We build machines for shops that slice sapphire. Several customers want to cut whole 6 inch crystals into wafer blanks, so we need a design for an enclosed production multi wire saw.

1. It takes crystals up to 160 mm across and 270 mm long, loaded from the front, and slices each in one pass into at least 160 blanks, each 1.1 mm thick or more.
2. It runs the customers' 0.25 mm diamond wire to and fro at 1300 m/min or more, at a tension set between 10 and 45 N. Each reel holds 40 km.
3. Crystal and wire rock against each other through at least ±8° during the cut.
4. A full crystal is cut within 10 hours, under water with 5% concentrate held within ±2 °C.
5. Worn wire-guiding surfaces come out at the front, with the main structure left in place.
6. Nobody can reach running wire. Guards stay locked until it stands still, and anyone working inside has an emergency stop in reach. EN 60204-1 and ISO 14119 apply.
7. With doors shut and controls in their working place, it fits 3.3 by 2.2 m of floor, including any step and coolant equipment, under beams at 3.0 m.
8. It weighs no more than 12 t and can be lifted whole by crane.
9. The works supply 380 V, 50 Hz, three-phase at 50 A; air at 6 bar through G1/2; and chilled water at 12 °C and 3 bar, up to 25 L/min, through G1 in and out.
10. We expect to sell 60 a year. This is a premium machine: cut quality and uptime come before price.
11. We are a machine-tool builder with our own machining and sheet-metal shops. Sixty a year won't pay for dedicated press or injection tools, and our press brake can't close a deep channel.

# The design

**Twenty kilonewtons of wire**

I start with the web of wire. A groove pitch of 1.5 mm less 0.25 mm of wire leaves slices of 1.25 mm, and a 270 mm crystal gives 270 / 1.5 = 180 of them. I make the web 300 mm wide, with 200 turns. Each turn steps over by one groove on its lower strand, so the cutting strands stay parallel.

I design for 50 N of tension. Every turn pulls on a roller with two strands, so each roller carries 200 x 2 x 50 N = 20 kN, whether it cuts or not. This load shapes the machine.

Overhung rollers would leave the front free. But with the bearing pairs 104 mm apart and the web's middle 257 mm ahead of the front pair, that pair would carry 20 x 361 / 104 = 69 kN. I put a floating NU214 roller bearing at the front instead, and the load splits into about 10 kN at each end. The NU214 is rated at 137 kN, so its basic life is (137 / 10.2)^(10/3), or 5,700 million turns: about 40,000 h at 2390 rpm. At the rear, two pairs of 7016 angular contact bearings fix the roller lengthwise. They carry the other 10 kN at a lower rating and under preload, so their life governs, and I have yet to work it out.

**Getting a crystal through the web**

Three rollers would allow smaller ones, but they add a third bearing unit and a third coating to regroove. Two are enough if the crystal fits between the upper and lower strands. The cut may run up to 10 mm beyond the crystal, into a resin beam glued to its top. With 200 mm rollers, 200 - 160 - 10 leaves 30 mm over the lower strand. Rollers of 170 mm would leave nothing.

The crystal hangs from a dovetail plate and comes down onto the web. A spring draws the plate up against two rails with 2 kN, and the cut pushes it the same way. Air only releases the clamp, so losing air doesn't drop the crystal.

For the rocking, I could swing the web. That means swinging both loaded rollers and two 30 kg motors while the wire still enters cleanly. I rock the work instead, about the crystal's own axis, so the wire's distance from that axis doesn't change with the angle. The cradle hangs from one spindle at the rear. A front bearing would be stiffer but would stand where crystals are loaded. I make the cradle of ductile iron, with cheeks and ribs.

A vertical slide on two size 35 rails carries the spindle. The crystal starts 50 mm above the wire, so the stroke down is 50 + 160 + 10 = 220 mm, with 10 mm more upward. Limit sensors trip 1 mm before either end, so the cut really stops 9 mm beyond the crystal. Ten hours for 170 mm of cut is only 17 mm/h, so I put a 20:1 gearbox between the braked servo and the 10 mm lead screw.

**Leading the wire**

Each side has its own wire room with a reel on an upright axis. Five pulleys lead the wire past a traverse, a force sensor and a dancer. I make the pulleys 150 mm in diameter, half the web's width: one pulley turned crosswise then moves the wire from the web's middle plane exactly to its end.

A weight on the dancer would be simple, but its inertia would disturb the tension at every reversal. A servo on a 150 mm arm sets the tension by torque: 2 x 50 N x 0.15 m = 15 N m, against 19.1 N m rated. Its ±30° stores only ±150 mm of wire, so reels and rollers must reverse closely in step.

At 40 km, even square-packed wire fills the 200 mm long barrel to 188 mm diameter, inside flanges of 220 mm. Wound wire squeezes the barrel hard. At 50 N, the 24 mm of wire on a full reel would put 24 x 50 / 0.25² / 18 = 1,070 MPa into a wall of 18 mm, where even hardened and tempered 42CrMo4 yields at about 750 MPa. So I leave only a 30 mm bore between the reel's two cones. The wire presses on the 140 mm barrel with 24 x 50 / 0.25² / 70 = 274 MPa, and between the cones the stress is highest at the bore: 2 x 274 / (1 - (30 / 140)²) = 574 MPa. In so thick a wall the same steel, hardened after rough turning and boring, yields at about 550 MPa. At 45 N, the most the brief asks, the bore sees 574 x 45 / 50 = 517 MPa. At 50 N a skin up to 1 mm deep round the bore may yield, and the wall behind it holds. At each end the cones' recesses reach 6 mm under the wire and leave a wall of 16.5 to 18 mm, backed by the flange; the stress there isn't worked out yet.

**Keeping the wet room wet and the rest dry**

Stainless partitions part the cutting room from the wire rooms, and the wire passes each through an 8 mm hole. Two slit nozzles lay coolant across the web. At 100 L/min through two slits of 310 x 1.5 mm it leaves at 1.8 m/s. It falls into a sump in the base and drains to a tank on castors. Chilled water runs through both rollers and then a plate exchanger. I allow 12 kW of heat, which warms 20 L/min by 8.6 K.

Eight guard locks hold four front doors, two side doors and two hatches. Emergency stops sit on the pendant, in the cutting room and in each wire room. Roller and reel drives share a DC link, so the paying-out reel returns 50 N x 25 m/s = 1.25 kW to the others.

**Sixty a year**

The base, head, column and stands are GJL-300. Welded ones would need heavy plate and much welding for the same ribbed boxes. I have them cast by the full-mould process, whose foam patterns need no lasting pattern equipment. It asks for rounded cored rooms, holes to clear them and raised pads to mill. Both roller seats in the head are bored with their motor seats in one line, which keeps each motor in line with its roller.

Roller cores, journals and reel shafts are turned and ground. The polyurethane coating is cast on a separate sleeve and grooved, so only the sleeve is exchanged. Panels are 2 mm DC01 on welded tube frames, and the cutting room's walls and door liners are 304. The mist filter's housing would be a channel 350 mm wide and 442 mm deep, too deep for our brake, so two bent halves meet in a welded seam. The tension displays' cases are sintered in PA12, as 120 a year won't pay for a mould.

I buy motors, drives, gearboxes, bearings, rails, screws, seals, the pump, the exchanger, locks and hinges.

**Building it up**

The base goes on its six mounts, then the head, column and outboard stand. The feed axis and slide follow, then the wire stands and partitions. Roller units are built on the bench and slid in from the front. The cradle, nozzles, reels and pulleys go in while the sides are open. Frames, cabinet, roofs and tower come next, then the pendant, trolley, wiring and hoses. Side panels and doors close the machine.

**Against the brief**

1. Crystal and slices: size met, with room for 300 mm of length; 180 slices, met. The 1.25 mm leaves 0.15 mm for a kerf wider than the wire; thickness to be tested. One pass parts the slices only if the wire's bow ends below the 9 mm of overrun, which test cuts must show.
2. Wire speed: the rollers need 2069 rpm for 1300 m/min and are laid out for 2390 rpm. Their 7.5 kW motors are rated at 1500 rpm, so torque above that is to be tested. Tension: 45 N met by the dancer's torque; steadiness at 10 N to be tested. Reel: 40 km fits, and at 45 N loads the barrel to 517 of about 550 MPa, though 50 N would take its bore past that; barrel strength to be worked out at the recesses and tested.
3. Rocking: met, ±10°. At the bottom of the stroke a straight wire then clears the work plate's edge by only about 0.5 mm.
4. Ten hours: to be tested. ±2 °C: missed, as nothing regulates the chilled water, and at half the heat the coolant runs over 4 K cooler. A three-way valve, set by the tank's temperature probe, must lead part of the water past the exchanger; its size, hoses and wiring are to be worked out, and the result is to be tested.
5. Roller change: met. The units, 375 mm from the middle at their widest, pass an opening 860 mm wide. Worn pulleys come off singly through the side doors, which also face forward.
6. Guarding: locks and stops are in place; their function and both standards are to be tested.
7. Space: met, at 2960 x 1920 mm and 2690 mm high.
8. Mass: met by estimate, at 10 t dry plus 0.2 t of coolant; to be weighed. Lifting: two 65 mm bars pass through the base, each corner taking about 25 kN over a 70 mm boss, or 5.5 MPa, if the load is shared evenly. A stiff machine can hang on two opposite corners, which doubles this. A lifting frame above the machine holds four chains upright, 980 mm from the middle, which is 135 mm outside the middle of each boss. That bends a bar with 50 kN x 135 mm / 27,000 mm³ = 250 MPa, so the bars are of hardened and tempered 42CrMo4, which yields at about 650 MPa, with a collar at each end to keep the chains on. As the machine hangs from below its centre of gravity, the frame's own chains must meet higher above the frame than that centre lies above the bars. Even if all but the 3.5 t base sat at the roof, that would be (3.5 x 0.6 + 6.5 x 2.23) / 10 - 0.39 = 1.27 m, so they meet at 1.5 m. Their lengths are set until the machine hangs level. The first lift is to be tested, with side skirts and lower panels off.
9. Supplies: ports met. Running power is 22 kW, about 34 A, but only because the branches don't peak together; to be tested, as is the cooling water's 20 L/min.
10. Price: not costed. Cut quality and uptime: not shown; the first needs trial slices measured, the second the lives of bearings, coatings and pulleys.
11. Tooling: met for moulding and bending, with no injection tools and no channel deeper than it is wide. The louvres and the step's tread lugs each need a small forming tool, which is not costed.

I accept some weak spots. The overhung cradle lets the work shift along its axis by an estimated 9 µm for each kN of feed force, still to be tested. The pendant hangs before the right-hand doors and must be swung aside to open them. The coolant tank must be disconnected before it rolls out. A full reel weighs about 40 kg and needs a lifting aid.

One open point, not yet in the model that follows, holds up its release:

- regulated cooling of the coolant

design.py (build123d, millimetres) builds the pieces and their assembly, and ends with product, the parts list, where each made piece names the folder of its shop programs. Its other words: bodies: what moves as one, the first standing still; joins: how the copies of a body hold; joints: a tree, each at 0 in the pose drawn; stops: copies that meet at the end of a range; couples: gears, screws, belts and cables; cables: drawn only; order: each copy with the way it comes from, and how far; show: about six seconds of the product at work; beside: lies by the product; tube: a soft hose that may be pinched shut; carries: the load of its use; yearly: how many are made in a year; spec: the ratings, loads, sizes and flows of such a product; drives: what moves each axis; tools: tool points with their payload; harnesses: wires and cables with their ends, holds and runs, cut to length; fills: oil, gas, sand, potting or vacuum in a vessel, not drawn. Part 1 of 10:

FILE: design.py
"""Enclosed rocking multi wire saw for 6 inch crystals. The doors face +x, x = 0 is the front skirt, y = 0 the middle."""
import collections
import contextlib
import math

from build123d import *


# ---------------------------------------------------------------- sizes: enclosure
SHEET = 2  # all panels; bends have this inside radius
HALF, REAR_HALF = 900, 930  # half widths of the front enclosure and the rear housing
TOP, BASE_TOP, SKIRT_Z = 2230, 600, 130
ROOF_Z = TOP - SHEET
WAIST_X, BACK_X = -575, -1470  # front and back of the rear housing
FRAME_BACK = BACK_X + SHEET
TUBE, TUBE_WIDE, TUBE_WALL = 40, 60, 3
REAR_POST_X, REAR_POST_Y = (-608, -1438), REAR_HALF - SHEET - TUBE / 2
FRONT_POST_X, FRONT_POST_Y = (-54, -554), HALF - SHEET - TUBE / 2
CROSS_X = (-676, FRAME_BACK + TUBE / 2)  # cross rails, under the eye bolts
EYE_Y, EYE_BOSS = 847, 34
PANEL_X, PANEL_W, PANEL_SEAM = (WAIST_X + BACK_X) / 2, WAIST_X - BACK_X, 1244
UPPER_PANEL_Z, LOWER_PANEL_Z = (PANEL_SEAM + 3, TOP), (SKIRT_Z, PANEL_SEAM - 3)
UPPER_SCREW_Z, LOWER_SCREW_Z = (1366, 2112), (268, 1106)
LOUVRE = (85, 16, 10)  # long, wide, high
LOUVRE_X, LOUVRE_PITCH = (-1179, -882), 32
UPPER_LOUVRES, LOWER_LOUVRES = (1513, 15), (430, 18)  # lowest one, count
SKIRT_LOUVRE_Y, SKIRT_LOUVRES, SKIRT_LOUVRE_PITCH = 240, (172, 13), 27.5
REAR_LOUVRES, SERVICE_WINDOW = ((-300, -150, 150, 300, 600, 750), 700, 6), (190, 44, 8)  # columns, lowest one, count; long, high, corner
SKIRT_WRAP, SKIRT_SCREW_X, SKIRT_SCREW_Z = 30, (-539, -365, -191, -17), (144, 362, 580)
SIDE_HINGE_X, SIDE_HINGE_Z = -33, (869, 1413, 1957)
SIDE_DOOR_Y, SIDE_DOOR_Z, SIDE_DOOR_DEEP = (477, HALF), (BASE_TOP + 3, TOP), 31
SIDE_HANDLE = (517, 1408)
PORTAL_HALF, PORTAL_Z, SILL = 470, (533, 2154), 80
SILL_TOP = PORTAL_Z[0] + SILL
ROOM_HALF, PARTITION = PORTAL_HALF - TUBE, 3  # cutting room, over its partitions
DOOR_X, DOOR_GAP, DOOR_HINGE_X = (44, 78), 3, 42
DOOR_W = PORTAL_HALF - DOOR_GAP / 2
UPPER_DOOR_Z, LOWER_DOOR_Z = (1468, TOP), (494, 1462)
UPPER_HINGE_Z, LOWER_HINGE_Z = (1575, 2123), (619, 1337)
HANDLE_Y, HANDLE_SPAN, HANDLE_OUT = 48, 96, 30
HINGE_PIN, HINGE_HOLES = 5, (14, 15)  # pin above the leaves' seat; holes across and along
HATCH, HATCH_SIZE, HATCH_HINGES = (-370, 1006), (318, 262), 140
LATCH_IN, KEEPER_OUT = 16, 43  # latch inside the door's edge; keeper beyond the latch
HATCH_LAP, HATCH_SEAL = 3, (6.5, 6, 1.5)  # a hatch laps its frame; width, height and squeeze of its seal
LINER, LINER_DEEP, DRIP_LIP, DRIP_Z = 1.5, 9, (418, 42, 23), 700  # the doors' stainless inner skins; drip lips: long, high, out, and their top
GASKET, GASKET_LIP, SWELL, MEETING_SEAL = 20, (12, 1.2), 1.5, (14, 8)  # width of the door gaskets; reach and thickness of their lip; free height as a multiple of the gap; strip between two doors
MEETING_X = TUBE + SWELL * (DOOR_X[0] - TUBE) + MEETING_SEAL[0] / 2
SIDE_STOP_X, SIDE_STOP_Y, SIDE_STOP_Z = FRONT_POST_X[0] + TUBE / 2, (ROOM_HALF, FRONT_POST_Y - TUBE / 2), (BASE_TOP, ROOF_Z - TUBE)
LOCK_X, LOCK_LONG, LOCK_HIGH, LOCK_Y, TONGUE_BLADE = (-44, -8), 110, 30, (110, 572), (30, 20, 3)  # guard locks: behind a door's inner face; at the front and the side doors
BLISTER, BLISTER_SIZE = (-415, 1773), (150, 188, 25)
PANE, PANE_SIZE = (-162, 2048), (116, 86)
TOWER_X, TOWER_HALF, TOWER_TOP = (-1115, -955), 185, 2687
MIST_HALF, MIST_TOP = 175, 2672
DUCT, DUCT_X, DUCT_Z, DUCT_BEND = 90, -782, 2483, 100
MIST_FAN_Z = 2530
MIST_TRAY, MIST_DRAIN, MIST_RETURN, DRAIN_BOSS = (228, 330, 50), (-1250, 120), (300, 2130), (32, 14)  # long, wide, high; x and y of its drain; y and z of the return in the bulkhead; their bosses
MANIFOLD_X, MANIFOLD_Z, MANIFOLD_Y, MANIFOLD_D, HEADER_D, HEADER_HALF, REDUCER = -510, 2335, 366, 57, 70, 180, 70
CABINET_X, CABINET_Z, CABINET_LIP = (-1835, FRAME_BACK), (906, TOP), 40
CABINET_MID = sum(CABINET_Z) / 2
CABINET_DOOR_Y, CABINET_DOOR_H, CABINET_DOOR_DEEP = (43, 857), 1238, 20
CAM_LOCK_Y, CAM_LOCK_HOLE, CAM_LOCK_AXIS = 73, (40, 22), -7  # cut-out of a cabinet door's lock, and the key's axis in it
GEAR_PLATE_X, COOLER_Z = -1488, 1120
MOTOR_WAY_Y, MOTOR_WAY = 248, (220, 196)  # a roller motor is drawn out through the cabinet
METER_X, METER_Z, METER = (-1731, -1617), (1392, 1458), (84, 44)
LAMP_SWITCH, CABINET_EYE = (-1674, 1220), (-1645, 860.5)
EYE_BAR, EYE_BAR_BEVEL = (75, 20), 8  # flat bar under each eye; its ends clear the shell's bends
HOOD_X, HOOD_HALF, HOOD_TOP = (-1707, BACK_X), 740, 2394
HOOD_HOLE, HOOD_HOLE_Y, HOOD_HOLE_Z = 128, (-450, -155, 155, 450), 2307
ROOF_VENT_X, ROOF_VENT, ROOF_VENT_Z = -1575, (120, 310), (40, 105)  # under the hood: its cut-out; heights of its upstand and its cowl
RESISTOR, RESISTOR_SIZE, STAND_OFF, RESISTOR_LEADS, RESISTOR_GLAND_Y = (-1608, 495), (70, 400, 45), 30, 36, 230  # its place and size; air under it; distance between its leads
STEP_X, STEP_TOP, TREAD, STEP_LEG = (20, 580), 155, 3, 30
LUG, LUG_PITCH = (60, 18, 2), 110  # of the tread plate: long, wide, high
FOOT_X, FOOT_Y, FOOT_PAD, FOOT_Z = (-1425, -738, -120), 780, 200, 56
ARM_Y, ARM_X, ARM_Z, ARM_TUBE, ARM_WALL = 800, (-1020, 466), 2455, (70, 45), 4
ELBOW_REACH, ELBOW_DROP, ARM_SOCKET, ELBOW_GRIP = 125, 114, 60, 56
PENDANT, PENDANT_Z = (360, 405, 150), 1587.5  # wide, high, deep; its middle
PENDANT_TOP, PENDANT_NECK = PENDANT_Z + PENDANT[1] / 2, 139
SCREEN, SCREEN_UP, BUTTON_UP, BUTTON_PITCH = (252, 182), 47, -123, 50
BEZEL_LEVELS, SCREEN_SCREWS = (-4, -7, -8, -17, -22), (SCREEN[0] + 44, SCREEN[1] - 30)  # recess, its back, border, seat of the screen, rim
GRAB_HANDLE = (14, 240, 76, 24)  # rod, span, drop, bend
VESSEL, VESSEL_D, VESSEL_TOP = (-1925, -615), 330, 365
INLET_TURN, VESSEL_PLATE_TURN = -35, -72  # round the vessel, from +x
FLOW_METER, METER_TURN, VENT, METER_OUTLET = (22, -62), 45, (-72, -66), 178  # on the vessel's lid, and over it
TAIL, TAILS = 40, {"Water": (14, 9), "Coolant": (26, 20), "Pump": (42, 35)}  # hose tails: length; diameter over the barbs, and bore
HOSE_ON, HOSE_CLAMP = 35, 20  # a hose is pushed this far over its tail; width of its clamp
MANIFOLD_TAIL, FILTER_TAIL = 170, VESSEL_D / 2 + 50  # their tips, from the axes of header and vessel
VESSEL_BORE, VESSEL_LID, FILTER_INLET = 270, (10, 9), TAILS["Pump"]  # thickness of the lid and of its spigot; the inlet's outside and bore
VESSEL_RIM = 24  # so thick that the holes of the lid's screws stay blind
VESSEL_WALL, VESSEL_PORTS = 3, ((28, 180, 22), (FILTER_INLET[0], INLET_TURN, 50))  # drain and inlet: diameter, angle, height
ARM_SWING, PENDANT_SWING, DOOR_OPEN, HATCH_OPEN = (-25, 65), (-135, 135), {"Lower": 125, "Upper": 175}, 150
ARM_PARKED = 40
DECK_TOP, DECK, CASTORS = 100, 6, ((-2150, -545), (-1770, -665), (-2130, 800), (-1610, 800))
TANK_X, TANK_Y, TANK_TOP, PUMP = (-2180, -1560), (-250, 850), 480, (-2000, 600)
CASTOR_WHEEL, CASTOR_TRAIL, CASTOR_BOSS, CASTOR_STEM = 63, 25, (40, 12), (12, 1.75)
CASTOR_TOP = DECK_TOP - DECK - CASTOR_BOSS[1]
WEIR_Y, WEIR_HIGH, TANK_PROBE, BASKET_X, BASKET = 330, 240, (-2110, 380), -1682, (160, 196, 80)

# ---------------------------------------------------------------- sizes: working parts
BASE_X, BASE_HALF, BASE_Z, WALL, CORE_FILLET = (-1525, -15), 880, 135, 40, 15
PAD, SPOT, SOLE = 6, 3, 50  # height of machined pads, depth of spot faces, thickness of bolted feet
SUMP_X, SUMP_HALF, SUMP_Z, GUTTER = (-690, -55), 410, 500, 10
DRAIN_Z, DRAIN_D, DRAIN_SOCKET, DRAIN_OUT = 534, 80, 50, 95
LIFT_X, LIFT_Z, LIFT_HOLE, LIFT_BOSS = (-1290, -260), 390, 70, (130, 70)  # two bars of 65 pass right through the base and bear in bosses of its side walls
FACE_X = -700  # machined front of the head and the wire stands
HEAD_BACK, HEAD_HALF, HEAD_TOP, THROAT = -1400, 425, 1330, 220
HEAD_BAYS = (HEAD_BACK + WALL, -1070), (-1030, FACE_X - WALL)
HEAD_SCREW_X, HEAD_SCREW_Y, HEAD_DOWEL_X = (-1300, -1130, -970, -800), 387, (-1215, -885)
WEB_X, ROLLER_Y, ROLLER_Z, ROLLER_D, ROLLER_L = -475, 235, 1150, 200, 320
WIRE_D, GROOVE_PITCH, GROOVE_DEEP, TURNS = 0.25, 1.5, 0.4, 200
WEB, WIRE_PORT = GROOVE_PITCH * TURNS, 8
SLEEVE_D, SLEEVE_BORE, DRUM_BORE, DRUM_Z, JOURNAL_FLANGE = 190, 170, 120, (-150, 158), 178
HUB_BORE, ROLLER_KEY = 55, (16, 10, 44, 6)  # key to DIN 6885: wide, high, long, and its depth in the shaft
CARTRIDGE_D, CARTRIDGE_FLANGE, CARTRIDGE_Z = 170, 210, (-385, FACE_X - WEB_X)  # along the roller from its middle
FIXED_BEARING_Z, FLOATING_BEARING_Z, ROLLER_END = (-257, -279, -361, -383), 235, -470
KEY_Z = ROLLER_END + 4 + ROLLER_KEY[2] / 2
ROLLER_MOTOR_Z, UNION_Z, UNION_PORTS = -609, 282, (122, 90)
MOTOR_X, UNION_STAY = WEB_X + ROLLER_MOTOR_Z, 42
PURGE_X, PROBE_X = FACE_X - 90, FACE_X - 35  # air inlets and temperature probes of the cartridges
PURGE_GROOVE, PURGE_HOLE = (8, 2, (CARTRIDGE_Z[1] - 54, CARTRIDGE_Z[1] - 2)), (4, CARTRIDGE_Z[1] - 6)  # wide, deep, its ends; diameter, place
PURGE_Z, PURGE_R, GAP_SEAL = CARTRIDGE_Z[1] + 8, 64, (140, 0.3)  # floor of the air chamber before the lip seal; radius of its feed; diameter and width of the gap that the air leaves by
NIP = 0.8  # a bearing cover's flange stands this far off its housing, so that its spigot clamps the outer rings
PEDESTAL_Z, PEDESTAL_DROP, PEDESTAL_TOP, TONGUE = (205, 295), 120, 95, (30, 6)
SEAL_D, SEAL_WIDE, GREASE_ROOM = 110, 12, 104  # seats of the lip seals, and the bore behind them
UNION_SEAL, COVER_FLOOR, COVER_GROOVE = (32, 47, 7), UNION_Z + 3, (120.2, (283, 287))  # lip seal on the rotary union, its seat, and the groove of the cover's O-ring
LEAK_ROOM, LEAK_HOLE = 42, 6  # what passes the slinger gathers before the lip seal and drains downward
SLINGER_FIT = (1, 1)  # the slinger's bore is this much under size, and its lip is bent back this far
OUTBOARD_X = WEB_X + sum(PEDESTAL_Z) / 2
COLUMN_FACE, COLUMN_HALF, COLUMN_TOP = -990, 300, 2130
RAIL_Y, RAIL_Z, RAIL_L, RAIL_PITCH, RAIL_H, CARRIAGE_L = 200, 1730, 720, 80, 48, 112
RAIL_WIDE, RAIL_SEAT, RAIL_EDGE = 34, 50, 4  # the left rail lies against an edge
FEED = (-220, 10)
CARRIAGE_Z = (RAIL_Z - (RAIL_L - CARRIAGE_L) / 2 - FEED[0], RAIL_Z + (RAIL_L - CARRIAGE_L) / 2 - FEED[1])
CARRIAGE_BODY, LIMIT_TRIP = 80, 1  # length of its steel; a limit sensor trips this far before the stop
SLIDE_X = (COLUMN_FACE + RAIL_H, -900)
SCREW_X, SCREW_Z, SCREW_L, LEAD, NUT_Z = sum(TOWER_X) / 2, 1960, 370, 10, 1850
NUT_D, SUPPORT_PILOT, BRIDGE_Z = 63, 75, (SCREW_Z - 5, SCREW_Z + 34)
LUBRICATOR, DISTRIBUTOR_Z, METERING_PITCH = (-740, 1420), 1740, 18  # y and z of the pump; the metering valves on the slide
GEAR_RATIO, GEARBOX_L, GEARBOX_PILOT, GEARBOX_SHAFT = 20, 127, 80, (22, 6, 40)  # shaft, key, and its depth in a hub
WORK_Z, WORK_D, WORK_L, ROCK = 1380, 160, 300, 10
NOSE_X, CRADLE_X = -696, -672
ROCK_BEARING_Z, BARREL_BORE, CRADLE_PILOT = (-41, -176), 98, (40, 5)  # bearings behind the slide's nose
BEAM_TOP, PLATE_STEP, DOVETAIL_Z, JAW_TOP, CLAMP_TOP, CRADLE_TOP = 100, 106, (118, 134), 153, 165, 235  # above the work's axis
DOVETAIL_NECK, DOVETAIL_NOSE, CLAMP_ROD = 60, (12, 30), 25  # the nose tapers by so much a side over that length
CRADLE_WIDE, CRADLE_BACK, CRADLE_RECESS, CHEEK_REACH = (150, 210), 42, 34, 190  # widths of arm and upright; the upright's face, and its recess behind the work stop
CRADLE_RIB = (62, 15)  # on both sides of the spindle's flange: its inner face, and how far it reaches behind the seat
PLATE_WIDE, JAW_WIDE, JAW_PLAY, JAW_DROP, ROD_THREAD = (90, 130), 96, 0.1, 2, (16, 15)  # gluing face and shoulders; the jaw drops to let go; thread and its length
NOZZLE_Y, NOZZLE_Z, NOZZLE_X, NOZZLE_SLIT, NOZZLE_CAP = 185, 1305, (-695, -300), (WEB + 10, 1.5), 10
DOWN_PIPE, DOWN_PIPE_RISE, DOWN_PIPE_BEND, PIPE_WALL, BRANCH = 35, 420, 105, 2, TAILS["Coolant"][0]
STAND_BACK, BOSS_X = -1100, -560
STAND_SCREW_X, STAND_SCREW_Y = (STAND_BACK + 50, FACE_X - 100), (530, 780)
SPLASH_X, SPLASH_Y, SPLASH_FLANGE, SPLASH_SCREW_Z = (FACE_X - PAD, FRONT_POST_X[1] - TUBE / 2), FRONT_POST_Y - TUBE / 2, 28, (800, 1480, 2050)  # from wire stand to front post; its outer face
PULLEY_D, PULLEY_OUT, AXLE_END = WEB / 2, 25, 10.8  # at the wire's middle; wire plane off the pulley's seat, and the axle's end beyond it
PULLEY_R, PULLEY_SCREW_HOLE, PULLEY_WINDOWS = PULLEY_D / 2, 8.5, (32, 86, 6)  # windows: diameter, circle, count
WIRE_Y = 595  # traverse, sensor pulley and dancer pivot
TRAVERSE_Z, TRAVERSE, DANCER_Z, DANCER_SWING, SENSOR_Z, OFFSET_Z = 1080, 105, 1560, 30, 1900, 1775
TRAVERSE_FOOT, TRAVERSE_TABLE, TRAVERSE_SLIT = 130, 116, 3  # widths of the actuator's foot, its table and the slits under its cover
TENSION_PLATE_Z, DANCER_WIDE, BUFFER_D, BUFFER_REACH = (1440, 1990), 24, 20, 98
LEAD_Y, LEAD_Z = WIRE_Y + PULLEY_D, ROLLER_Z + ROLLER_D / 2 + PULLEY_R
OFFSET_Y, POST, POST_NOTCH = LEAD_Y + PULLEY_R, 40, 32
OFFSET_POST_Y = OFFSET_Y - PULLEY_OUT - POST / 2
DANCER_THICK, DANCER_LUG, DANCER_SLIT, DANCER_HOLES = 14, 42, 2, (12, 4, 24)  # lightening holes: diameter, count, pitch
REEL_Y, REEL_D, REEL_BARREL, REEL_PACK, REEL_Z, REEL_FLANGE = 770, 220, 140, 170, (290, 520), 15  # heights over the base
REEL_X = WEB_X + REEL_PACK / 2
REEL_BORE = 30  # between the reel's cones; the clamp screw passes it
REEL_CONE, REEL_PIN, STATOR_D, ROTOR_BORE, REEL_SPIGOT = (116, 104, 20), (10, 20, 88), 160, 45, 60  # cone: wide, narrow, high; drive pin: diameter, length, radius
REEL_SEAT, REEL_REGISTER, ENCODER_BORE, STATOR_LEAD, ENCODER_LEAD = 262, 164, 44, (150, 39), (210, 37)  # end of the shaft; the foot's spigot; the magnet ring's bore; angle and height of the leads
ENCODER_D, ENCODER_HEAD = 82, (41.5, 67)  # the read head lies between these radii
SERVICE, PORT_PITCH, COOLANT_Y = (BACK_X, 700, 760), 70, 500  # block of the air and water ports; the coolant hose enters beside it
EXCHANGER, EXCHANGER_PORTS = (-1235, 560), (50, (50, 300))  # its port face; ports across, and over the base
WATER_WAY, COOLANT_WAY, AIR_Z = (400, 1450), (360, 2060), 1020  # y and z at which hoses pass the bulkhead; rib of the air units
HOSE_CLIPS, CLIP_REACH, WATER_CROSSING = (-1000, -300), {"Water": 27, "Coolant": 60}, 1530  # along the water hoses; wall to hose; behind the column
AIR_OUTLETS, AIR_INLET, INLET_ELBOW, VALVE_PORTS = (55, 43, (20, 38, 56)), (-35, 0, 45), (22, 30), (24, 32)  # mouths of the ports, on their units
AIR_WAY, CLAMP_PORT, PUSH_IN, ELBOW_FITTING = (64, 20, 76), 50, 19, (13, 21)  # passage in the slide's nose: radius, length, inlet; port over the cradle; fittings

# ---------------------------------------------------------------- sizes: electrics
ISOLATOR, MAINS_Y, FLOOR_GLANDS, EARTH_COLLAR = (-1720, 1500), 865, (-1600, 150), (20, 8)
STATION, STATION_X, STATION_Z = (72, 56), -170, {"room stop": 1250, "web stop": 1650}  # emergency stops on the partitions: the box and its depth; their places
GEAR_PLATE_HALF, GEAR_PLATE_Z, BEARER_ROWS = 825, (1150, 2160), (1325, 2066)
DUCT_ROWS, DEVICE_ROWS, DEVICE_RAIL = (1600, 1900, 2125), (1750, 2010), (88, 788)  # heights; a rail's ends from the middle
WIRE_DUCT, DUCT_END, SPINE_Z = (60, 80), 790, (1200, 2155)  # wide, deep; level ducts reach from an upright one in the middle
SLOT, SLOT_PITCH, POWER_LANE, CONTROL_LANE = 16, 25, 26, 54  # power wires lie deep in the ducts, control wires in front of them
DRIVE_TOP, DRIVE_LUG, BUS_SOCKETS = 1500, 15, (120, 145)
DRIVE_SIZES = {"Roller drive": (170, 330, 230), "Reel drive": (135, 290, 230), "Dancer drive": (110, 260, 200), "Axis drive": (70, 168, 180), "Traverse drive": (40, 168, 170)}
DRIVE_Y = {"Axis drive": 150, "Dancer drive": 275, "Roller drive": 450, "Reel drive": 625, "Traverse drive": 750}
# Rail units: wide, high, deep, and the height of the nose; their y on the lower and on the upper rails
BREAKER, TERMINAL_BLOCK = (53.4, 85, 68, 45), (174, 56, 50, 30)
DEVICE_SIZES = {"Main breaker": (76, 130, 70, 76), "Circuit breaker": BREAKER, "Reel breaker": BREAKER, "Axis breaker": BREAKER, "Control breaker": BREAKER,
                "Contactor": (55, 114, 130, 68), "Pump breaker": (45, 90, 86, 45), "Pump contactor": (45, 77, 86, 46), "Link fuses": (140, 80, 65, 45), "Power supply": (85, 125, 128, 110), "Controller": (130, 100, 75, 60),
                "IO module": (74, 100, 75, 60), "Safety relay": (90, 99, 114, 60), "Terminal strip": (349, 56, 75, 30), "Distribution block": TERMINAL_BLOCK, "Earth block": TERMINAL_BLOCK}
RAIL_DEVICES = ({"Pump breaker": [-750], "Pump contactor": [-700], "Power supply": [-575], "Safety relay": [-450], "IO module": [-350, -275], "Controller": [-150], "Control breaker": [125],
                 "Axis breaker": [200], "Reel breaker": [275, 350], "Circuit breaker": [425, 500], "Contactor": [650, 575], "Main breaker": [750]},
                {"Link fuses": [-687.5], "Earth block": [-525], "Terminal strip": [-262.5, 262.5], "Distribution block": [700, 525]})
# Cables and hoses: kind, diameter
MAINS_CABLE, PUMP_CABLE, LAMP_CABLE, PENDANT_CABLE = ("5x16 cable", 22.5), ("4x1.5 rubber cable", 10.1), ("3x0.75 cable", 5.7), ("18x0.34 robot cable", 9.4)
SIGNAL_CABLE, SENSOR_CABLE, SWITCH_CABLE, BUS_CABLE = ("4x0.25 screened flex cable", 5.3), ("4x0.25 cable", 4.8), ("3x0.25 cable", 4.3), ("Cat6 robot cable", 5.5)
LOCK_CABLE = ("5x0.25 cable", 5.2)
AIR_HOSE, AIR_MAIN, OIL_HOSE, OIL_MAIN = ("PU hose 6x4", 6), ("PU hose 12x8", 12), ("PA hose 4x2.5", 4), ("PA hose 6x4", 6)
PUMP_HOSE, COOLANT_HOSE, WATER_HOSE = ("black PVC hose 48x40", 48), ("black PVC hose 30x25", 30), ("black rubber hose 20x13", 20)
MOTOR_CABLES = {"Axis drive": ("6x0.75 screened flex cable", 8.1), "Dancer drive": ("4x1.5 screened cable", 8.5), "Roller drive": ("4x6 screened cable", 13.9),
                "Reel drive": ("4x2.5 screened cable", 10.1), "Traverse drive": ("4x0.75 screened cable", 6.9)}
ENTRY_Y, ENTRY_Z, ENTRY_HIGH = (350, 810), 990, 36  # slots in the cabinet's back wall, and the y of each motor and encoder cable in them
ENTRY_LANES = {"Axis drive": (370, 400), "Dancer drive": (460, 430), "Roller drive": (520, 490), "Reel drive": (700, 730), "Traverse drive": (760, 790)}
TRUNK_Y, RISER, RISER_D, RISER_TIES = 856, (CROSS_X[1], 415), 16, (1420, 1700, 1980)  # signal cables leave beside the top ducts; motor cables climb two rods
RISER_Z = (CABINET_Z[0] + 8 + TUBE_WIDE / 2, ROOF_Z - TUBE_WIDE)
BUSH_WAYS = {"reel motor": (10, -8, 10.1), "reel encoder": (-10, -8, 5.3), "traverse": (0, 10, 10.5)}  # place and bore in a wire stand's bush
STAND_BUSH_Z, SPLASH_WAY, PARTITION_WAY, FEED_WAY, FAN_WAY = 700, (-665, 2140), (-110, 2190), (SCREW_X, -130), (-1370, -130)
NECK_WAYS = (295, 185)  # the rocking motor's cables enter the side of the slide's neck and leave its back
# Grommets: bore, hole, wall. Glands: thread, its length, flats, height, bore
GROMMETS = {"Trunk grommet": (22, 32, SHEET), "Room grommet": (17, 28, SHEET), "Partition grommet": (13, 20, PARTITION), "Roof grommet": (13.5, 20, SHEET), "Fan grommet": (6, 14, SHEET),
            "Coolant grommet": (COOLANT_HOSE[1], 40, SHEET), "Water grommet": (WATER_HOSE[1], 28, SHEET)}
GLANDS = {"Mains gland": (40, 15, 53, 46, 22.5), "Conduit gland": (20, 10, 24, 30, 16), "Motor gland": (16, 10, 20, 26, 10.1), "Signal gland": (12, 8, 15, 19, 5.3)}
GLAND_PITCH, TIE_HOLES, TIE_MOUNT, TIE_BASE = 1.5, (6, 14), 9, 20  # a tie passes two holes: diameter, spacing; heights of its screwed and its stuck-on mount
CHAIN, CHAIN_INSIDE, CHAIN_R, CHAIN_PITCH, CHAIN_BRACKET, CHAIN_SCREWS = (35, 73), (25, 57), 75, 46, 40, 44
CHAIN_X, CHAIN_Z, CHAIN_LINKS, CARRIER = -843, 1900, (3, 1), (45, 97, 120, 3)  # centre of its bend; straight links, fixed and moving; legs, height and thickness
STAND_SIDE = ROOM_HALF + PAD  # the wire stands' inner faces
CARRIER_Y = STAND_SIDE - 2 * CHAIN_R - CHAIN[0] - 1
BOARD, BOARD_HOLES, BOARD_HOLE, BOARD_CORNER, BOARD_PLUGS = (90, 70, 1.6), (80, 60), 3.2, 3, {"J1": -22, "J2": 22}
DISPLAY_WIDE, DISPLAY_Y, DISPLAY_WALL, BOARD_SEAT = 102, (-40, 71), 3, -18  # inside of the display's case; the board's depth behind the side sheet
DISPLAY_TOP, PLUG_AXIS = DISPLAY_Y[1] + DISPLAY_WALL, BOARD_SEAT + BOARD[2] + 3.8

# ---------------------------------------------------------------- sizes: standard parts
# Servo motors: flange, bolt circle, hole, spigot, spigot height, flange thickness, shaft, shaft length, key, body length, encoder
SERVO_7500 = (180, 200, 13.5, 114.3, 3.2, 18, 42, 113, 12, 290, 90)
SERVO_3000 = (130, 145, 9, 110, 6, 12, 24, 65, 8, 245, 90)
SERVO_750 = (80, 90, 6.6, 70, 3, 8, 19, 35, 6, 150, 76)
SERVO_400 = (60, 70, 5.5, 50, 3, 7.5, 14, 30, 5, 100, 56)
# Bearings: bore, outside, width, corner, and the rolling elements
BEARING_7016 = (80, 125, 22, 1.1, 13.05, 20)
BEARING_NU214 = (70, 125, 24, 1.5, 1, 13.8, 18)
BEARING_7212 = (60, 110, 22, 1.5, 14.52, 15)
BEARING_7210 = (50, 90, 20, 1.1, 12.4, 15)
TAIL_BEARING, TAIL_Z = (40, 80, 18, 1.1, 1, 10, 14), 10  # NU208: the reel's shaft grows freely through its rollers
SEAT, SLIP, BOND = 0.02, 0.03, 0.1  # interference of a pressed bearing ring, hub or pin; clearance of a spigot, and of a bonded seat
DOWEL = (16, 80)
# Metric screws: pitch, clearance hole, cap head, key, counterbore
METRIC = {4: (0.7, 4.5, 7, 3, 8), 5: (0.8, 5.5, 8.5, 4, 10), 6: (1, 6.6, 10, 5, 11), 8: (1.25, 9, 13, 6, 15), 10: (1.5, 11, 16, 8, 18),
          12: (1.75, 13.5, 18, 10, 20), 16: (2, 17.5, 24, 14, 26), 20: (2.5, 22, 30, 17, 33), 24: (3, 26, 36, 19, 40)}
CAP, BUTTON, SUNK = "ISO4762", "ISO7380", "ISO10642"
SCREW_NAME = {CAP: "Cap screw", BUTTON: "Button screw", SUNK: "Sunk screw"}
G_EIGHTH, G_QUARTER, G_HALF, G_ONE = (9.728, 0.907), (13.157, 1.337), (20.955, 1.814), (33.249, 2.309)  # ISO 228 pipe threads
M8_FINE = (8, 1)
SERVICE_PORTS = ((G_HALF, -PORT_PITCH), (G_ONE, 0), (G_ONE, PORT_PITCH))  # air, water in, water out

X, Y, Z = Vector(1, 0, 0), Vector(0, 1, 0), Vector(0, 0, 1)
SIDES = {-1: "left", 1: "right"}
CUT = Mode.SUBTRACT


# ---------------------------------------------------------------- features
def at(x, y, z, out=Z, right=None):
    """A frame with its z along out. On an upright face its y points up."""
    return Location(Plane((x, y, z), right if right is not None else X if abs(out.Z) > 0.99 else Z.cross(out), out))


def span(size):
    """From and to; a single number is a width about the middle."""
    return sorted(size) if isinstance(size, (tuple, list)) else (-size / 2, size / 2)


def length(ends):
    return abs(ends[1] - ends[0])


def middle(ends):
    return sum(ends) / 2


def grid(xs, ys):
    """Every pair of xs and ys; a single number is the distance between two about the middle."""
    xs, ys = (v if isinstance(v, (tuple, list)) else sorted({-v / 2, v / 2}) for v in (xs, ys))
    return [(x, y) for x in xs for y in ys]


def row(count, pitch):
    return [(k - (count - 1) / 2) * pitch for k in range(count)]


def circle(d, count, start=0):
    return [(d / 2 * math.cos(a), d / 2 * math.sin(a)) for a in (math.radians(start + 360 * k / count) for k in range(count))]


def block(x, y, z, r=0, along=Axis.Z, mode=Mode.ADD):
    """A box between the given faces, its edges along one axis rounded."""
    x, y, z = span(x), span(y), span(z)
    box = Solid.make_box(length(x), length(y), length(z), Plane((x[0], y[0], z[0])))
    add(box.fillet(r, box.edges().filter_by(along)) if r else box, mode=mode)


def core(x, y, z):
    """A cored room of a casting; the pattern's fillet strips meet in mitres."""
    with BuildPart() as room:
        block(x, y, z)
        for axis in (Axis.X, Axis.Y, Axis.Z):
            block(x, y, z, CORE_FILLET, axis, Mode.INTERSECT)
    add(room.part, mode=CUT)


def rod(d, z, spots=((0, 0),), on=Location(), mode=Mode.ADD):
    """Cylinders along the z of a frame."""
    z = span(z)
    add([Solid.make_cylinder(d / 2, length(z), Plane((x, y, z[0]))).moved(on) for x, y in spots], mode=mode)


def bore(d, z, spots=((0, 0),), on=Location()):
    rod(d, z, spots, on, CUT)


def drilled(d, deep, on):
    """A blind hole with the drill's point, against the z of a frame."""
    bore(d, (-deep, 0), on=on)
    add(Solid.make_cone(d / 2, 0, 0.3 * d, Plane((0, 0, -deep), z_dir=-Z)).moved(on), mode=CUT)


def turned(*outline, edge=0, mode=Mode.ADD):
    """A revolve about z of an outline of (diameter, z); its square outside corners are chamfered by edge."""
    points = [Vector(d / 2, z) for d, z in outline]
    sense = sum(a.cross(b).Z for a, b in zip(points, points[1:] + points[:1]))
    with BuildSketch(Plane.XZ) as half:
        Polygon(*[(p.X, p.Y) for p in points], align=None)
        for before, here, after in zip(points[-1:] + points, points, points[1:] + points[:1]):
            a, b = here - before, after - here
            if edge and here.X and a.dot(b) == 0 and a.cross(b).Z * sense > 0 and min(a.length, b.length) > 2 * edge:
                chamfer(half.vertices().sort_by_distance(here)[0], edge)
    revolve(half.sketch.faces(), Axis.Z, mode=mode)


def bored(*outline):
    """A stepped bore along z, with a lead-in at both mouths."""
    (first, start), (last, end) = outline[0], outline[-1]
    turned((0, start), (first + 2, start), (first, start + 1), *outline[1:-1], (last, end - 1), (last + 2, end), (0, end), mode=CUT)


def steps(z, *lengths):
    """Outline of a stepped shaft or bore that starts at z; each step is (diameter, where it ends)."""
    starts = [z] + [end for _, end in lengths]
    return [corner for start, (d, end) in zip(starts, lengths) for corner in ((d, start), (d, end))]


def ring(outside, inside, z, edge=0):
    z0, z1 = span(z)
    turned((inside, z0), (outside, z0), (outside, z1), (inside, z1), edge=edge)


def barbs(d, tip):
    """Outline of a hose tail that ends at z = tip."""
    return [corner for z in (tip - 30, tip - 20, tip - 10) for corner in ((d, z - 6), (d - 1.4, z - 3), (d - 1.4, z), (d, z))] + [(d, tip - 5), (d - 2, tip)]


def barbed_tail(medium, tip, long):
    """A hose tail along the z of the frame at its tip."""
    d, way = TAILS[medium]
    with BuildPart() as tail:
        turned((0, -long), (d, -long), *barbs(d, 0), (0, 0))
    add(tail.part.moved(tip))
    bore(way, (-long, 0), on=tip)


def union_tip(which):
    """Of the supply (0) or the return (1)."""
    return at(0, -70, UNION_PORTS[which], -Y)


def pump_tip():
    return at(0, -120, 42, -Y)


def meter_tip():
    return Rot(0, 0, -METER_TURN) * at(0, 80, METER_OUTLET, Y)


def exchanger_tips():
    return [("Water" if x < 0 else "Coolant", Pos(x, y)) for x, y in grid(*EXCHANGER_PORTS)]


def prism(plane, outline, reach, mode=Mode.ADD):
    """An outline on a plane, extruded between two distances from it."""
    reach = span(reach)
    with BuildSketch(plane.offset(reach[0])) as sketch:
        Polygon(*outline, align=None)
    extrude(sketch.sketch, length(reach), dir=plane.z_dir, mode=mode)


def hexagon(flats, z, mode=Mode.ADD):
    prism(Plane.XY, circle(flats / math.cos(math.pi / 6), 6), z, mode)


def box_tube(w, h, long, wall=TUBE_WALL):
    with BuildSketch() as section:
        RectangleRounded(w, h, wall + 1)
        RectangleRounded(w - 2 * wall, h - 2 * wall, 1, mode=CUT)
    extrude(section.sketch, long)


def pipe(d, wall, corners, radius):
    """Tube, or rod with no wall, bent along a line of corners."""
    with BuildLine() as line:
        FilletPolyline(*corners, radius=radius)
    with BuildSketch(Plane(corners[0], z_dir=Vector(corners[1]) - Vector(corners[0]))) as section:
        Circle(d / 2)
        if wall:
            Circle(d / 2 - wall, mode=CUT)
    sweep(section.sketch.faces(), line.wire())


def folded(plane, line, reach, t=SHEET):
    """Sheet bent along the corners of its middle line, with an inside radius of one thickness."""
    corners, reach = [Vector(p) for p in line], span(reach)
    ways = [(b - a).normalized() for a, b in zip(corners, corners[1:])]
    turns = list(zip(ways[:1] + ways, ways + ways[-1:]))
    mitres = [Z.cross(a + b) * (t / 2 / (1 + a.dot(b))) for a, b in turns]
    with BuildSketch(plane.offset(reach[0])) as section:
        Polygon(*[tuple(p - m)[:2] for p, m in zip(corners, mitres)], *[tuple(p + m)[:2] for p, m in zip(corners, mitres)][::-1], align=None)
        for p, m, (a, b) in list(zip(corners, mitres, turns))[1:-1]:
            inward = m * math.copysign(1, a.cross(b).Z)
            fillet(section.vertices().sort_by_distance(p + inward)[0], t)
            fillet(section.vertices().sort_by_distance(p - inward)[0], 2 * t)
    extrude(section.sketch, length(reach), dir=plane.z_dir)


def pan(w, h, deep, edges="LRTB", inset=0, t=SHEET):
    """A panel with its outer face on z = 0 and flanges folded to -z at its left, right, top or bottom edge."""
    x = (-w / 2 + 2 * t * ("L" in edges), w / 2 - 2 * t * ("R" in edges))
    y = (-h / 2 + 2 * t * ("B" in edges), h / 2 - 2 * t * ("T" in edges))
    block(x, y, (-t, 0))
    for edge in edges:
        sign = 1 if edge in "RT" else -1
        plane, size, reach = (Plane.XZ, w, (inset - y[1], -inset - y[0])) if edge in "LR" else (Plane.YZ, h, (x[0] + inset, x[1] - inset))
        rim = sign * (size - t) / 2
        folded(plane, [(rim - sign * 3 * t, -t / 2), (rim, -t / 2), (rim, -deep)], reach, t)


def louvres(xs, lowest, count, pitch):
    """Columns of punched louvres on the face z = 0, open downward."""
    long, wide, high = LOUVRE
    a, b, c, d = (-long / 2, -wide / 2, 0), (long / 2, -wide / 2, 0), (long / 2, wide / 2, 0), (-long / 2, wide / 2, 0)
    e, f = (high - long / 2, -wide / 2, high), (long / 2 - high, -wide / 2, high)
    hood = Solid(Shell([Face(Wire.make_polygon(side)) for side in ((d, c, b, a), (a, b, f, e), (b, c, f), (c, d, e, f), (d, a, e))]))
    spots = grid(xs, [lowest + k * pitch for k in range(count)])
    add([hood.moved(Pos(x, y, 0)) for x, y in spots])
    add([hood.moved(Pos(x, y, -SHEET)) for x, y in spots], mode=CUT)


def keyway_depth(d, key):
    """From a hub's axis to the floor of its keyway."""
    return d / 2 + 0.4 * key + 0.2


def keyed_bore(d, key, z):
    bore(d, z)
    block(key, (0, keyway_depth(d, key)), z, mode=CUT)


def screw_holes(piece):
    """The clearance holes, counterbores and tapped holes that the fastenings give this piece."""
    tools = [Solid.revolve(Face(Wire.make_polygon([(d / 2, 0, z) for d, z in outline])), 360, Axis.Z).moved(Location(Plane(mouth, z_dir=way)))
             for mouth, way, outline in HOLES[piece]]
    add(tools, mode=CUT)


def servo_case(square, bolts, hole, spigot, spigot_h, flange, shaft, shaft_l, key, long, encoder):
    """The flange's face on z = 0, the plugs toward +y."""
    block(square, square, (0.3 * encoder - long, 0), 0.06 * square)
    block(encoder, encoder, (-long, 0.3 * encoder - long))
    bore(2 * hole, (-long, -flange), circle(bolts, 4, 45))
    rod(spigot, (0, spigot_h))
    for z in (-0.55 * long, 0.45 * encoder - long):
        block(0.3 * square, (0.35 * square, 0.65 * square), (z - 0.1 * encoder, z + 0.1 * encoder))
    bore(shaft + 0.2, (-0.8 * long, spigot_h))


def servo_shaft(square, bolts, hole, spigot, spigot_h, flange, shaft, shaft_l, key, long, encoder):
    turned((0, -0.75 * long), (shaft, -0.75 * long), (shaft, shaft_l - 1), (shaft - 2, shaft_l), (0, shaft_l))
    block(key, (0, shaft / 2 + 0.4 * key), (0.28 * shaft_l, 0.88 * shaft_l))


def inner_ring(d, outside, wide):
    ring(d + 0.32 * (outside - d), d, (0, wide))


def outer_ring(d, outside, wide):
    ring(outside, d + 0.32 * (outside - d) + 0.2, (0, wide))


def lock_nut(d, outside, wide, slot):
    ring(outside, d, (0, wide))
    with PolarLocations(outside / 2, 4):
        block(slot - 1, slot, (0, wide), mode=CUT)


def lip_seal(d, outside, wide):
    turned((d, 0), (outside, 0), (outside, wide), (outside - 4, wide), (outside - 4, 2), (d + 5, 2), (d + 5, wide - 2), (d, wide - 2))


def eye_bolt(m, shank, collar, outside, inside, high):
    """DIN 580, the collar's face on z = 0."""
    turned((0, -shank), (m, -shank), (m, 0), (collar, 0), (collar, 0.2 * collar), (0.6 * collar, 0.3 * collar), (0, 0.3 * collar))
    with Locations(at(0, 0, high - outside / 2 + 2, Y)):
        Torus((outside + inside) / 4, (outside - inside) / 4)


def rail_device(wide, high, deep, nose):
    """A unit that snaps on a 35 mm rail (EN 60715), the rail's face on z = 0."""
    block(wide, high, (-5, 0.7 * deep))
    block(wide, nose, (0, deep))
    block(wide, 35, (-1, 0), mode=CUT)
    block(wide, 33.8, (-5, 0), mode=CUT)


def servo_drive(wide, high, deep):
    """Supply, control and bus enter at the top; motor and encoder leave at the bottom."""
    top = high / 2 - DRIVE_LUG
    block(wide, high, (0, 3))
    block(wide, 2 * top, (0, deep))
    block(30, (top - 40, top - 15), (deep - 2, deep), mode=CUT)  # status display
    with Locations(*[(0, top, z) for z in BUS_SOCKETS]):
        block(16, (-1, 0), 14, mode=CUT)


def grommet(way, hole, wall):
    """Its flange lies on the face z = 0; a tapered barb snaps through the wall."""
    turned((way, -wall - 3), (hole - 1, -wall - 3), (hole + 1.2, -wall), *steps(-wall, (hole, 0), (hole + 6, 1.2)), (hole + 4, 2), (way, 2))


def gland(thread, long, flats, high, way):
    """Metric cable gland to EN 62444, its shoulder on z = 0."""
    turned((0, -long), *steps(-long, (thread, 0.4 * high), (flats, 0.85 * high)), (0.75 * flats, high), (0, high))
    hexagon(flats, (0, 0.2 * high))
    bore(way, (-long, high))


def gland_nut(thread, long, flats, *_):
    hexagon(flats, (0, long / 2))
    bore(thread, (0, long / 2))


def push_in(thread, long, flats, high, hose):
    """Straight push-in fitting, its shoulder on z = 0."""
    turned((0, -long), *steps(-long, (thread, 0), (flats - 1, high - 3), (hose + 3, high - 1.5), (flats - 1, high)), (0, high))
    hexagon(flats, (0, high / 2))
    turned((0, -long), *steps(-long, (hose / 2, 4), (hose, high)), (0, high), mode=CUT)
    ring(2 * hose / 3, hose / 2, (4, high))  # supports the soft hose from inside


def push_in_elbow(thread, long, flats, high, reach, hose):
    """Angled push-in fitting, its shoulder on z = 0; the hose leaves along +y."""
    branch = at(0, 0, high, Y)
    turned((0, -long), *steps(-long, (thread, 0), (hose + 3, high)), (0, high))
    hexagon(flats, (0, long))
    rod(hose + 6.8, (-hose, reach), on=branch)
    bore(hose, (-2, reach), on=branch)
    rod(2 * hose / 3, (-2, reach), on=branch)  # supports the soft hose from inside
    bore(hose / 2, (-2, reach), on=branch)
    bore(hose / 2, (-long, high))


def tie_bridge(high):
    """A saddle for a cable along x, with a tunnel for its tie."""
    block(16, 22, (0, high), 3)
    block(6, 22, (high - 6, high - 3), mode=CUT)


def make_screw(standard, m, long):
    _, _, head, key, _ = METRIC[m]
    tip = [(0, -long), (0.8 * m, -long), (m, 0.1 * m - long)]
    with BuildPart() as part:
        if standard == CAP:
            turned(*tip, (m, 0), (head, 0), (head, 0.9 * m), (0.9 * head, m), (0, m))
            hexagon(key, (0.45 * m, m), CUT)
        elif standard == BUTTON:
            head = {4: 7.6, 5: 9.5, 6: 10.5, 8: 14}[m]
            turned(*tip, (m, 0), (head, 0), (head, 0.08 * m), (0.8 * head, 0.36 * m), (0.45 * head, 0.55 * m), (0, 0.55 * m))
            hexagon(key - 1, (0.15 * m, m), CUT)
        else:
            turned(*tip, (m, -0.62 * m), (2.24 * m, 0), (0, 0))
            hexagon(key - 1, (-0.44 * m, 0), CUT)
    return part.part


def make_nut(m):
    flats, high = {6: (10, 5.2), 8: (13, 6.8)}[m]
    with BuildPart() as part:
        hexagon(flats, (0, high))
        bore(m, (0, high))
    return part.part


def make_pin(d, long):
    with BuildPart() as part:
        turned((0, 0), (d, 0), (d, long), (0, long), edge=d / 10)
    return part.part


# ---------------------------------------------------------------- castings, about the machine's origin but for the outboard stand, which has its own; stock is what the foundry adds to their pads
def base_casting(stock=0):
    """Ribbed box with a sump, gutters and a drain, foot pads, and rims for the skirts."""
    top, side, front = BASE_TOP + stock, HALF - SHEET + stock, stock - SHEET
    block(BASE_X, 2 * BASE_HALF, (BASE_Z, top), 12)
    for z in ((SKIRT_Z + 2, SKIRT_Z + 35), (BASE_TOP - WALL, top)):
        block((WAIST_X + 1, front), 2 * side, z)
    for s in SIDES:
        block((WAIST_X + 1, SKIRT_SCREW_X[0] + 20), (s * 860, s * side), (BASE_Z, top))
        block((-WALL, front), (s * 815, s * side), (BASE_Z, top))
        prism(Plane.XY, [(-20, s * (HALF + 12)), (12, s * (HALF - 20)), (12, s * (HALF + 12))], (0, top), CUT)  # clears the skirt's bend
        for x in REAR_POST_X:
            block((x - 34, x + 34), (s * 860, s * (REAR_POST_Y - TUBE / 2 + stock)), (200, top))
    cell = (length(BASE_X) - 5 * WALL) / 4
    cells = [BASE_X[0] + WALL + k * (cell + WALL) for k in range(4)]
    for x in cells:
        for s in SIDES:
            core((x, x + cell), (s * WALL / 2, s * 420), (BASE_Z + WALL, (SUMP_Z if x + cell > SUMP_X[0] else BASE_TOP - GUTTER) - WALL))
            core((x, x + cell), (s * 460, s * (BASE_HALF - WALL)), (BASE_Z + WALL, BASE_TOP - GUTTER - WALL))
    bore(160, (SKIRT_Z, BASE_Z + WALL + 1), grid([x + cell / 2 for x in cells], (-580, -220, 220, 580)))  # core holes
    with Locations(*grid(FOOT_X, 2 * FOOT_Y)):
        block(FOOT_PAD, FOOT_PAD, (FOOT_Z - stock, BASE_Z + 5), 12)
    drain = at(0, 0, DRAIN_Z, X)
    rod(DRAIN_D + WALL, (BASE_X[0], SUMP_X[0]), on=drain)
    block(SUMP_X, 2 * SUMP_HALF, (SUMP_Z, top), 30, mode=CUT)
    bore(DRAIN_D - 8, (BASE_X[0], SUMP_X[0] + 1), on=drain)
    gutter, lifting_bars = (BASE_TOP - GUTTER, top), at(0, 0, LIFT_Z, -Y)
    for s in SIDES:
        block((OUTBOARD_X - 110, OUTBOARD_X + 110), (s * 130, s * (SUMP_HALF + 20)), (SUMP_Z, top), 20)  # seats of the outboard stand
        block((SPLASH_X[0] - 25, SUMP_X[1]), (s * (ROOM_HALF + 15), s * (SPLASH_Y + 6)), gutter, 20, mode=CUT)  # floor of a wire room; stand and splash wall drip into it
        block((SUMP_X[0] + 50, SUMP_X[0] + 130), (s * (SUMP_HALF - 5), s * (ROOM_HALF + 20)), gutter, mode=CUT)  # it drains under the partition
        block((FRONT_POST_X[1] + 64, FRONT_POST_X[0] - 64), (s * REEL_Y, s * (HALF - 14)), gutter, 15, mode=CUT)  # under the side sheet's drip lip
        rod(250, gutter, [(REEL_X, s * REEL_Y)])
        block((BACK_X + 10, EXCHANGER[0] + 10), (s * (ROOM_HALF + 15), s * (BASE_HALF - 30)), gutter, 30, mode=CUT)  # catches drips in the drive room
        rod(LIFT_BOSS[0], (s * (BASE_HALF - LIFT_BOSS[1]), s * BASE_HALF), grid(LIFT_X, 0), lifting_bars)
    bore(LIFT_HOLE, 2 * HALF, grid(LIFT_X, 0), lifting_bars)
    bore(LIFT_HOLE + 20, 2 * (BASE_HALF - LIFT_BOSS[1] - WALL), grid(LIFT_X, 0), lifting_bars)  # the ribs leave a bar room to bend
    bore(120, (-70, 0), grid(2 * SKIRT_LOUVRE_Y, 0), at(0, 0, 320, X))  # vents


def make_base():
    with BuildPart() as part:
        base_casting()
        bore(DRAIN_D + 0.2, (BASE_X[0], BASE_X[0] + DRAIN_SOCKET), on=at(0, 0, DRAIN_Z, X))
        screw_holes("Base")
    return part.part


def head_casting(stock=0):
    """Carries both roller cartridges and their motors; the rocking unit dips into its throat."""
    top, front, floor = HEAD_TOP + stock, FACE_X + stock, BASE_TOP + SOLE - PAD
    block((HEAD_BACK, FACE_X - PAD), 2 * HEAD_HALF, (BASE_TOP + PAD, top), 10)
    block((HEAD_BACK, FACE_X), THROAT, (1040, HEAD_TOP + 50), 30, Axis.X, CUT)
    for s in SIDES:
        block((HEAD_BACK, FACE_X - PAD), (s * 280, s * HEAD_HALF), (BASE_TOP - stock, floor), 10)  # sole
        block((FACE_X - WALL, front), (s * (ROLLER_Y - 112), s * (ROLLER_Y + 112)), (ROLLER_Z - 115, top))  # seat of the cartridge and the nozzle
        for x in HEAD_BAYS:
            core(x, (s * WALL / 2, s * 300), (floor, 990))
            core(x, (s * 340, s * 460), (floor, 990))  # niches of the foot screws
            block((x[0] + 30, x[1] - 30), (s * (HEAD_SCREW_Y - 25), s * (HEAD_SCREW_Y + 25)), (floor, BASE_TOP + SOLE + stock), 20)
            bore(150, (BASE_TOP, floor + 1), [(middle(x), s * 160)])
        block((HEAD_BACK, MOTOR_X + PAD), (s * 132, s * 385), (1030, 1275), 15, Axis.X, CUT)  # motor bay
        block((MOTOR_X - stock, MOTOR_X + PAD), (s * (ROLLER_Y - 92), s * (ROLLER_Y + 92)), (ROLLER_Z - 92, ROLLER_Z + 92), 15, Axis.X)
        block((HEAD_BACK + WALL, MOTOR_X - WALL), (s * 380, s * HEAD_HALF), (1070, 1230), 30, Axis.Y, CUT)  # window of the plugs
        axis = at(0, s * ROLLER_Y, ROLLER_Z, X)
        bore(CARTRIDGE_D - 2 * stock, (MOTOR_X + WALL + 1, front), on=axis)
        bore(SERVO_7500[3] - 2 * stock, (MOTOR_X - stock, FACE_X), on=axis)
        core((MOTOR_X + WALL, WEB_X + CARTRIDGE_Z[0] - 5), (s * 140, s * 460), (1040, 1270))  # coupling room


def make_head():
    with BuildPart() as part:
        head_casting()
        screw_holes("Head")
    return part.part

def column_casting(stock=0):
    """Two box legs with the rail seats, bridged over the ball screw."""
    low, face, roof = HEAD_TOP - stock, COLUMN_FACE - 8, COLUMN_TOP - PAD
    block((HEAD_BACK, face), 2 * COLUMN_HALF, (low, roof), 10)
    block((HEAD_BACK, face), 2 * COLUMN_HALF + 160, (low, HEAD_TOP + SOLE + SPOT), 10)
    block((SCREW_X - 80, face), 250, (roof, COLUMN_TOP + stock))  # seat of the motor plate
    block((SCREW_X - 75, COLUMN_FACE + 30), THROAT, (low, BRIDGE_Z[0]), 20, mode=CUT)
    block((HEAD_BACK, COLUMN_FACE), THROAT, (HEAD_TOP - 50, WORK_Z + 110), 30, Axis.X, CUT)
    block((SCREW_X - 75, COLUMN_FACE + 30), 150, (BRIDGE_Z[1] - PAD, COLUMN_TOP + stock), 20, mode=CUT)
    block((COLUMN_FACE - 30, COLUMN_FACE + 20), 150, (BRIDGE_Z[0], BRIDGE_Z[1] - PAD), 10)
    block((SCREW_X - 50, SCREW_X + 50), 100, (BRIDGE_Z[0], BRIDGE_Z[1] + stock), 10)  # seat of the screw's support
    bore(SUPPORT_PILOT - 2 * stock, (BRIDGE_Z[0], BRIDGE_Z[1] + stock), [(SCREW_X, 0)])
    for z in ((WORK_Z + 150, 1790), (1830, COLUMN_TOP - WALL)):
        core((HEAD_BACK + WALL, SCREW_X - 115), 2 * (COLUMN_HALF - WALL), z)
        bore(150, 2 * COLUMN_HALF, on=at(-1255, 0, middle(z), Y))  # core and lifting holes
    for s in SIDES:
        block((face, COLUMN_FACE + stock), [s * RAIL_Y + y for y in span(RAIL_SEAT)], (low, roof))
        core((SCREW_X - 80, COLUMN_FACE - 55), (s * 150, s * (COLUMN_HALF + 20)), (HEAD_TOP + 90, COLUMN_TOP - WALL))
        core((HEAD_BACK + WALL, SCREW_X - 115), (s * 150, s * (COLUMN_HALF + 20)), (HEAD_TOP + 60, WORK_Z + 150 - WALL))
    edge = -RAIL_Y - RAIL_WIDE / 2
    block((face, COLUMN_FACE + RAIL_EDGE + stock), (edge - 14, edge + stock), [RAIL_Z + z for z in span(RAIL_L - 10)])


def make_column():
    with BuildPart() as part:
        column_casting()
        screw_holes("Column")
    return part.part


def outboard_casting(stock=0):
    """Bridges the sump under the floating bearings."""
    high = ROLLER_Z - PEDESTAL_DROP - BASE_TOP
    block(210, 800, (PAD, WALL + SPOT), 15)
    block(120, 800, (PAD, high - PAD), 10)
    block(130, 600, (WALL + 30, high - 110), 30, Axis.X, CUT)  # the catch tray comes out here
    for s in SIDES:
        block(210, (s * 130, s * 400), (-stock, PAD), 15)
        block(110, (s * (ROLLER_Y - 145), s * (ROLLER_Y + 145)), (high - PAD, high + stock), 10)
        core(56, (s * 20, s * 260), (high - 140, high - 55))
        core(56, (s * 335, s * 430), (WALL + 40, high - 55))


def make_outboard_stand():  # The pedestals slide in along its two slots
    with BuildPart() as part:
        outboard_casting()
        with Locations(*[(0, s * ROLLER_Y, ROLLER_Z - PEDESTAL_DROP - BASE_TOP) for s in SIDES]):
            block(130, TONGUE[0], (-TONGUE[1] - 2, 0), mode=CUT)
        screw_holes("Outboard stand")
    return part.part
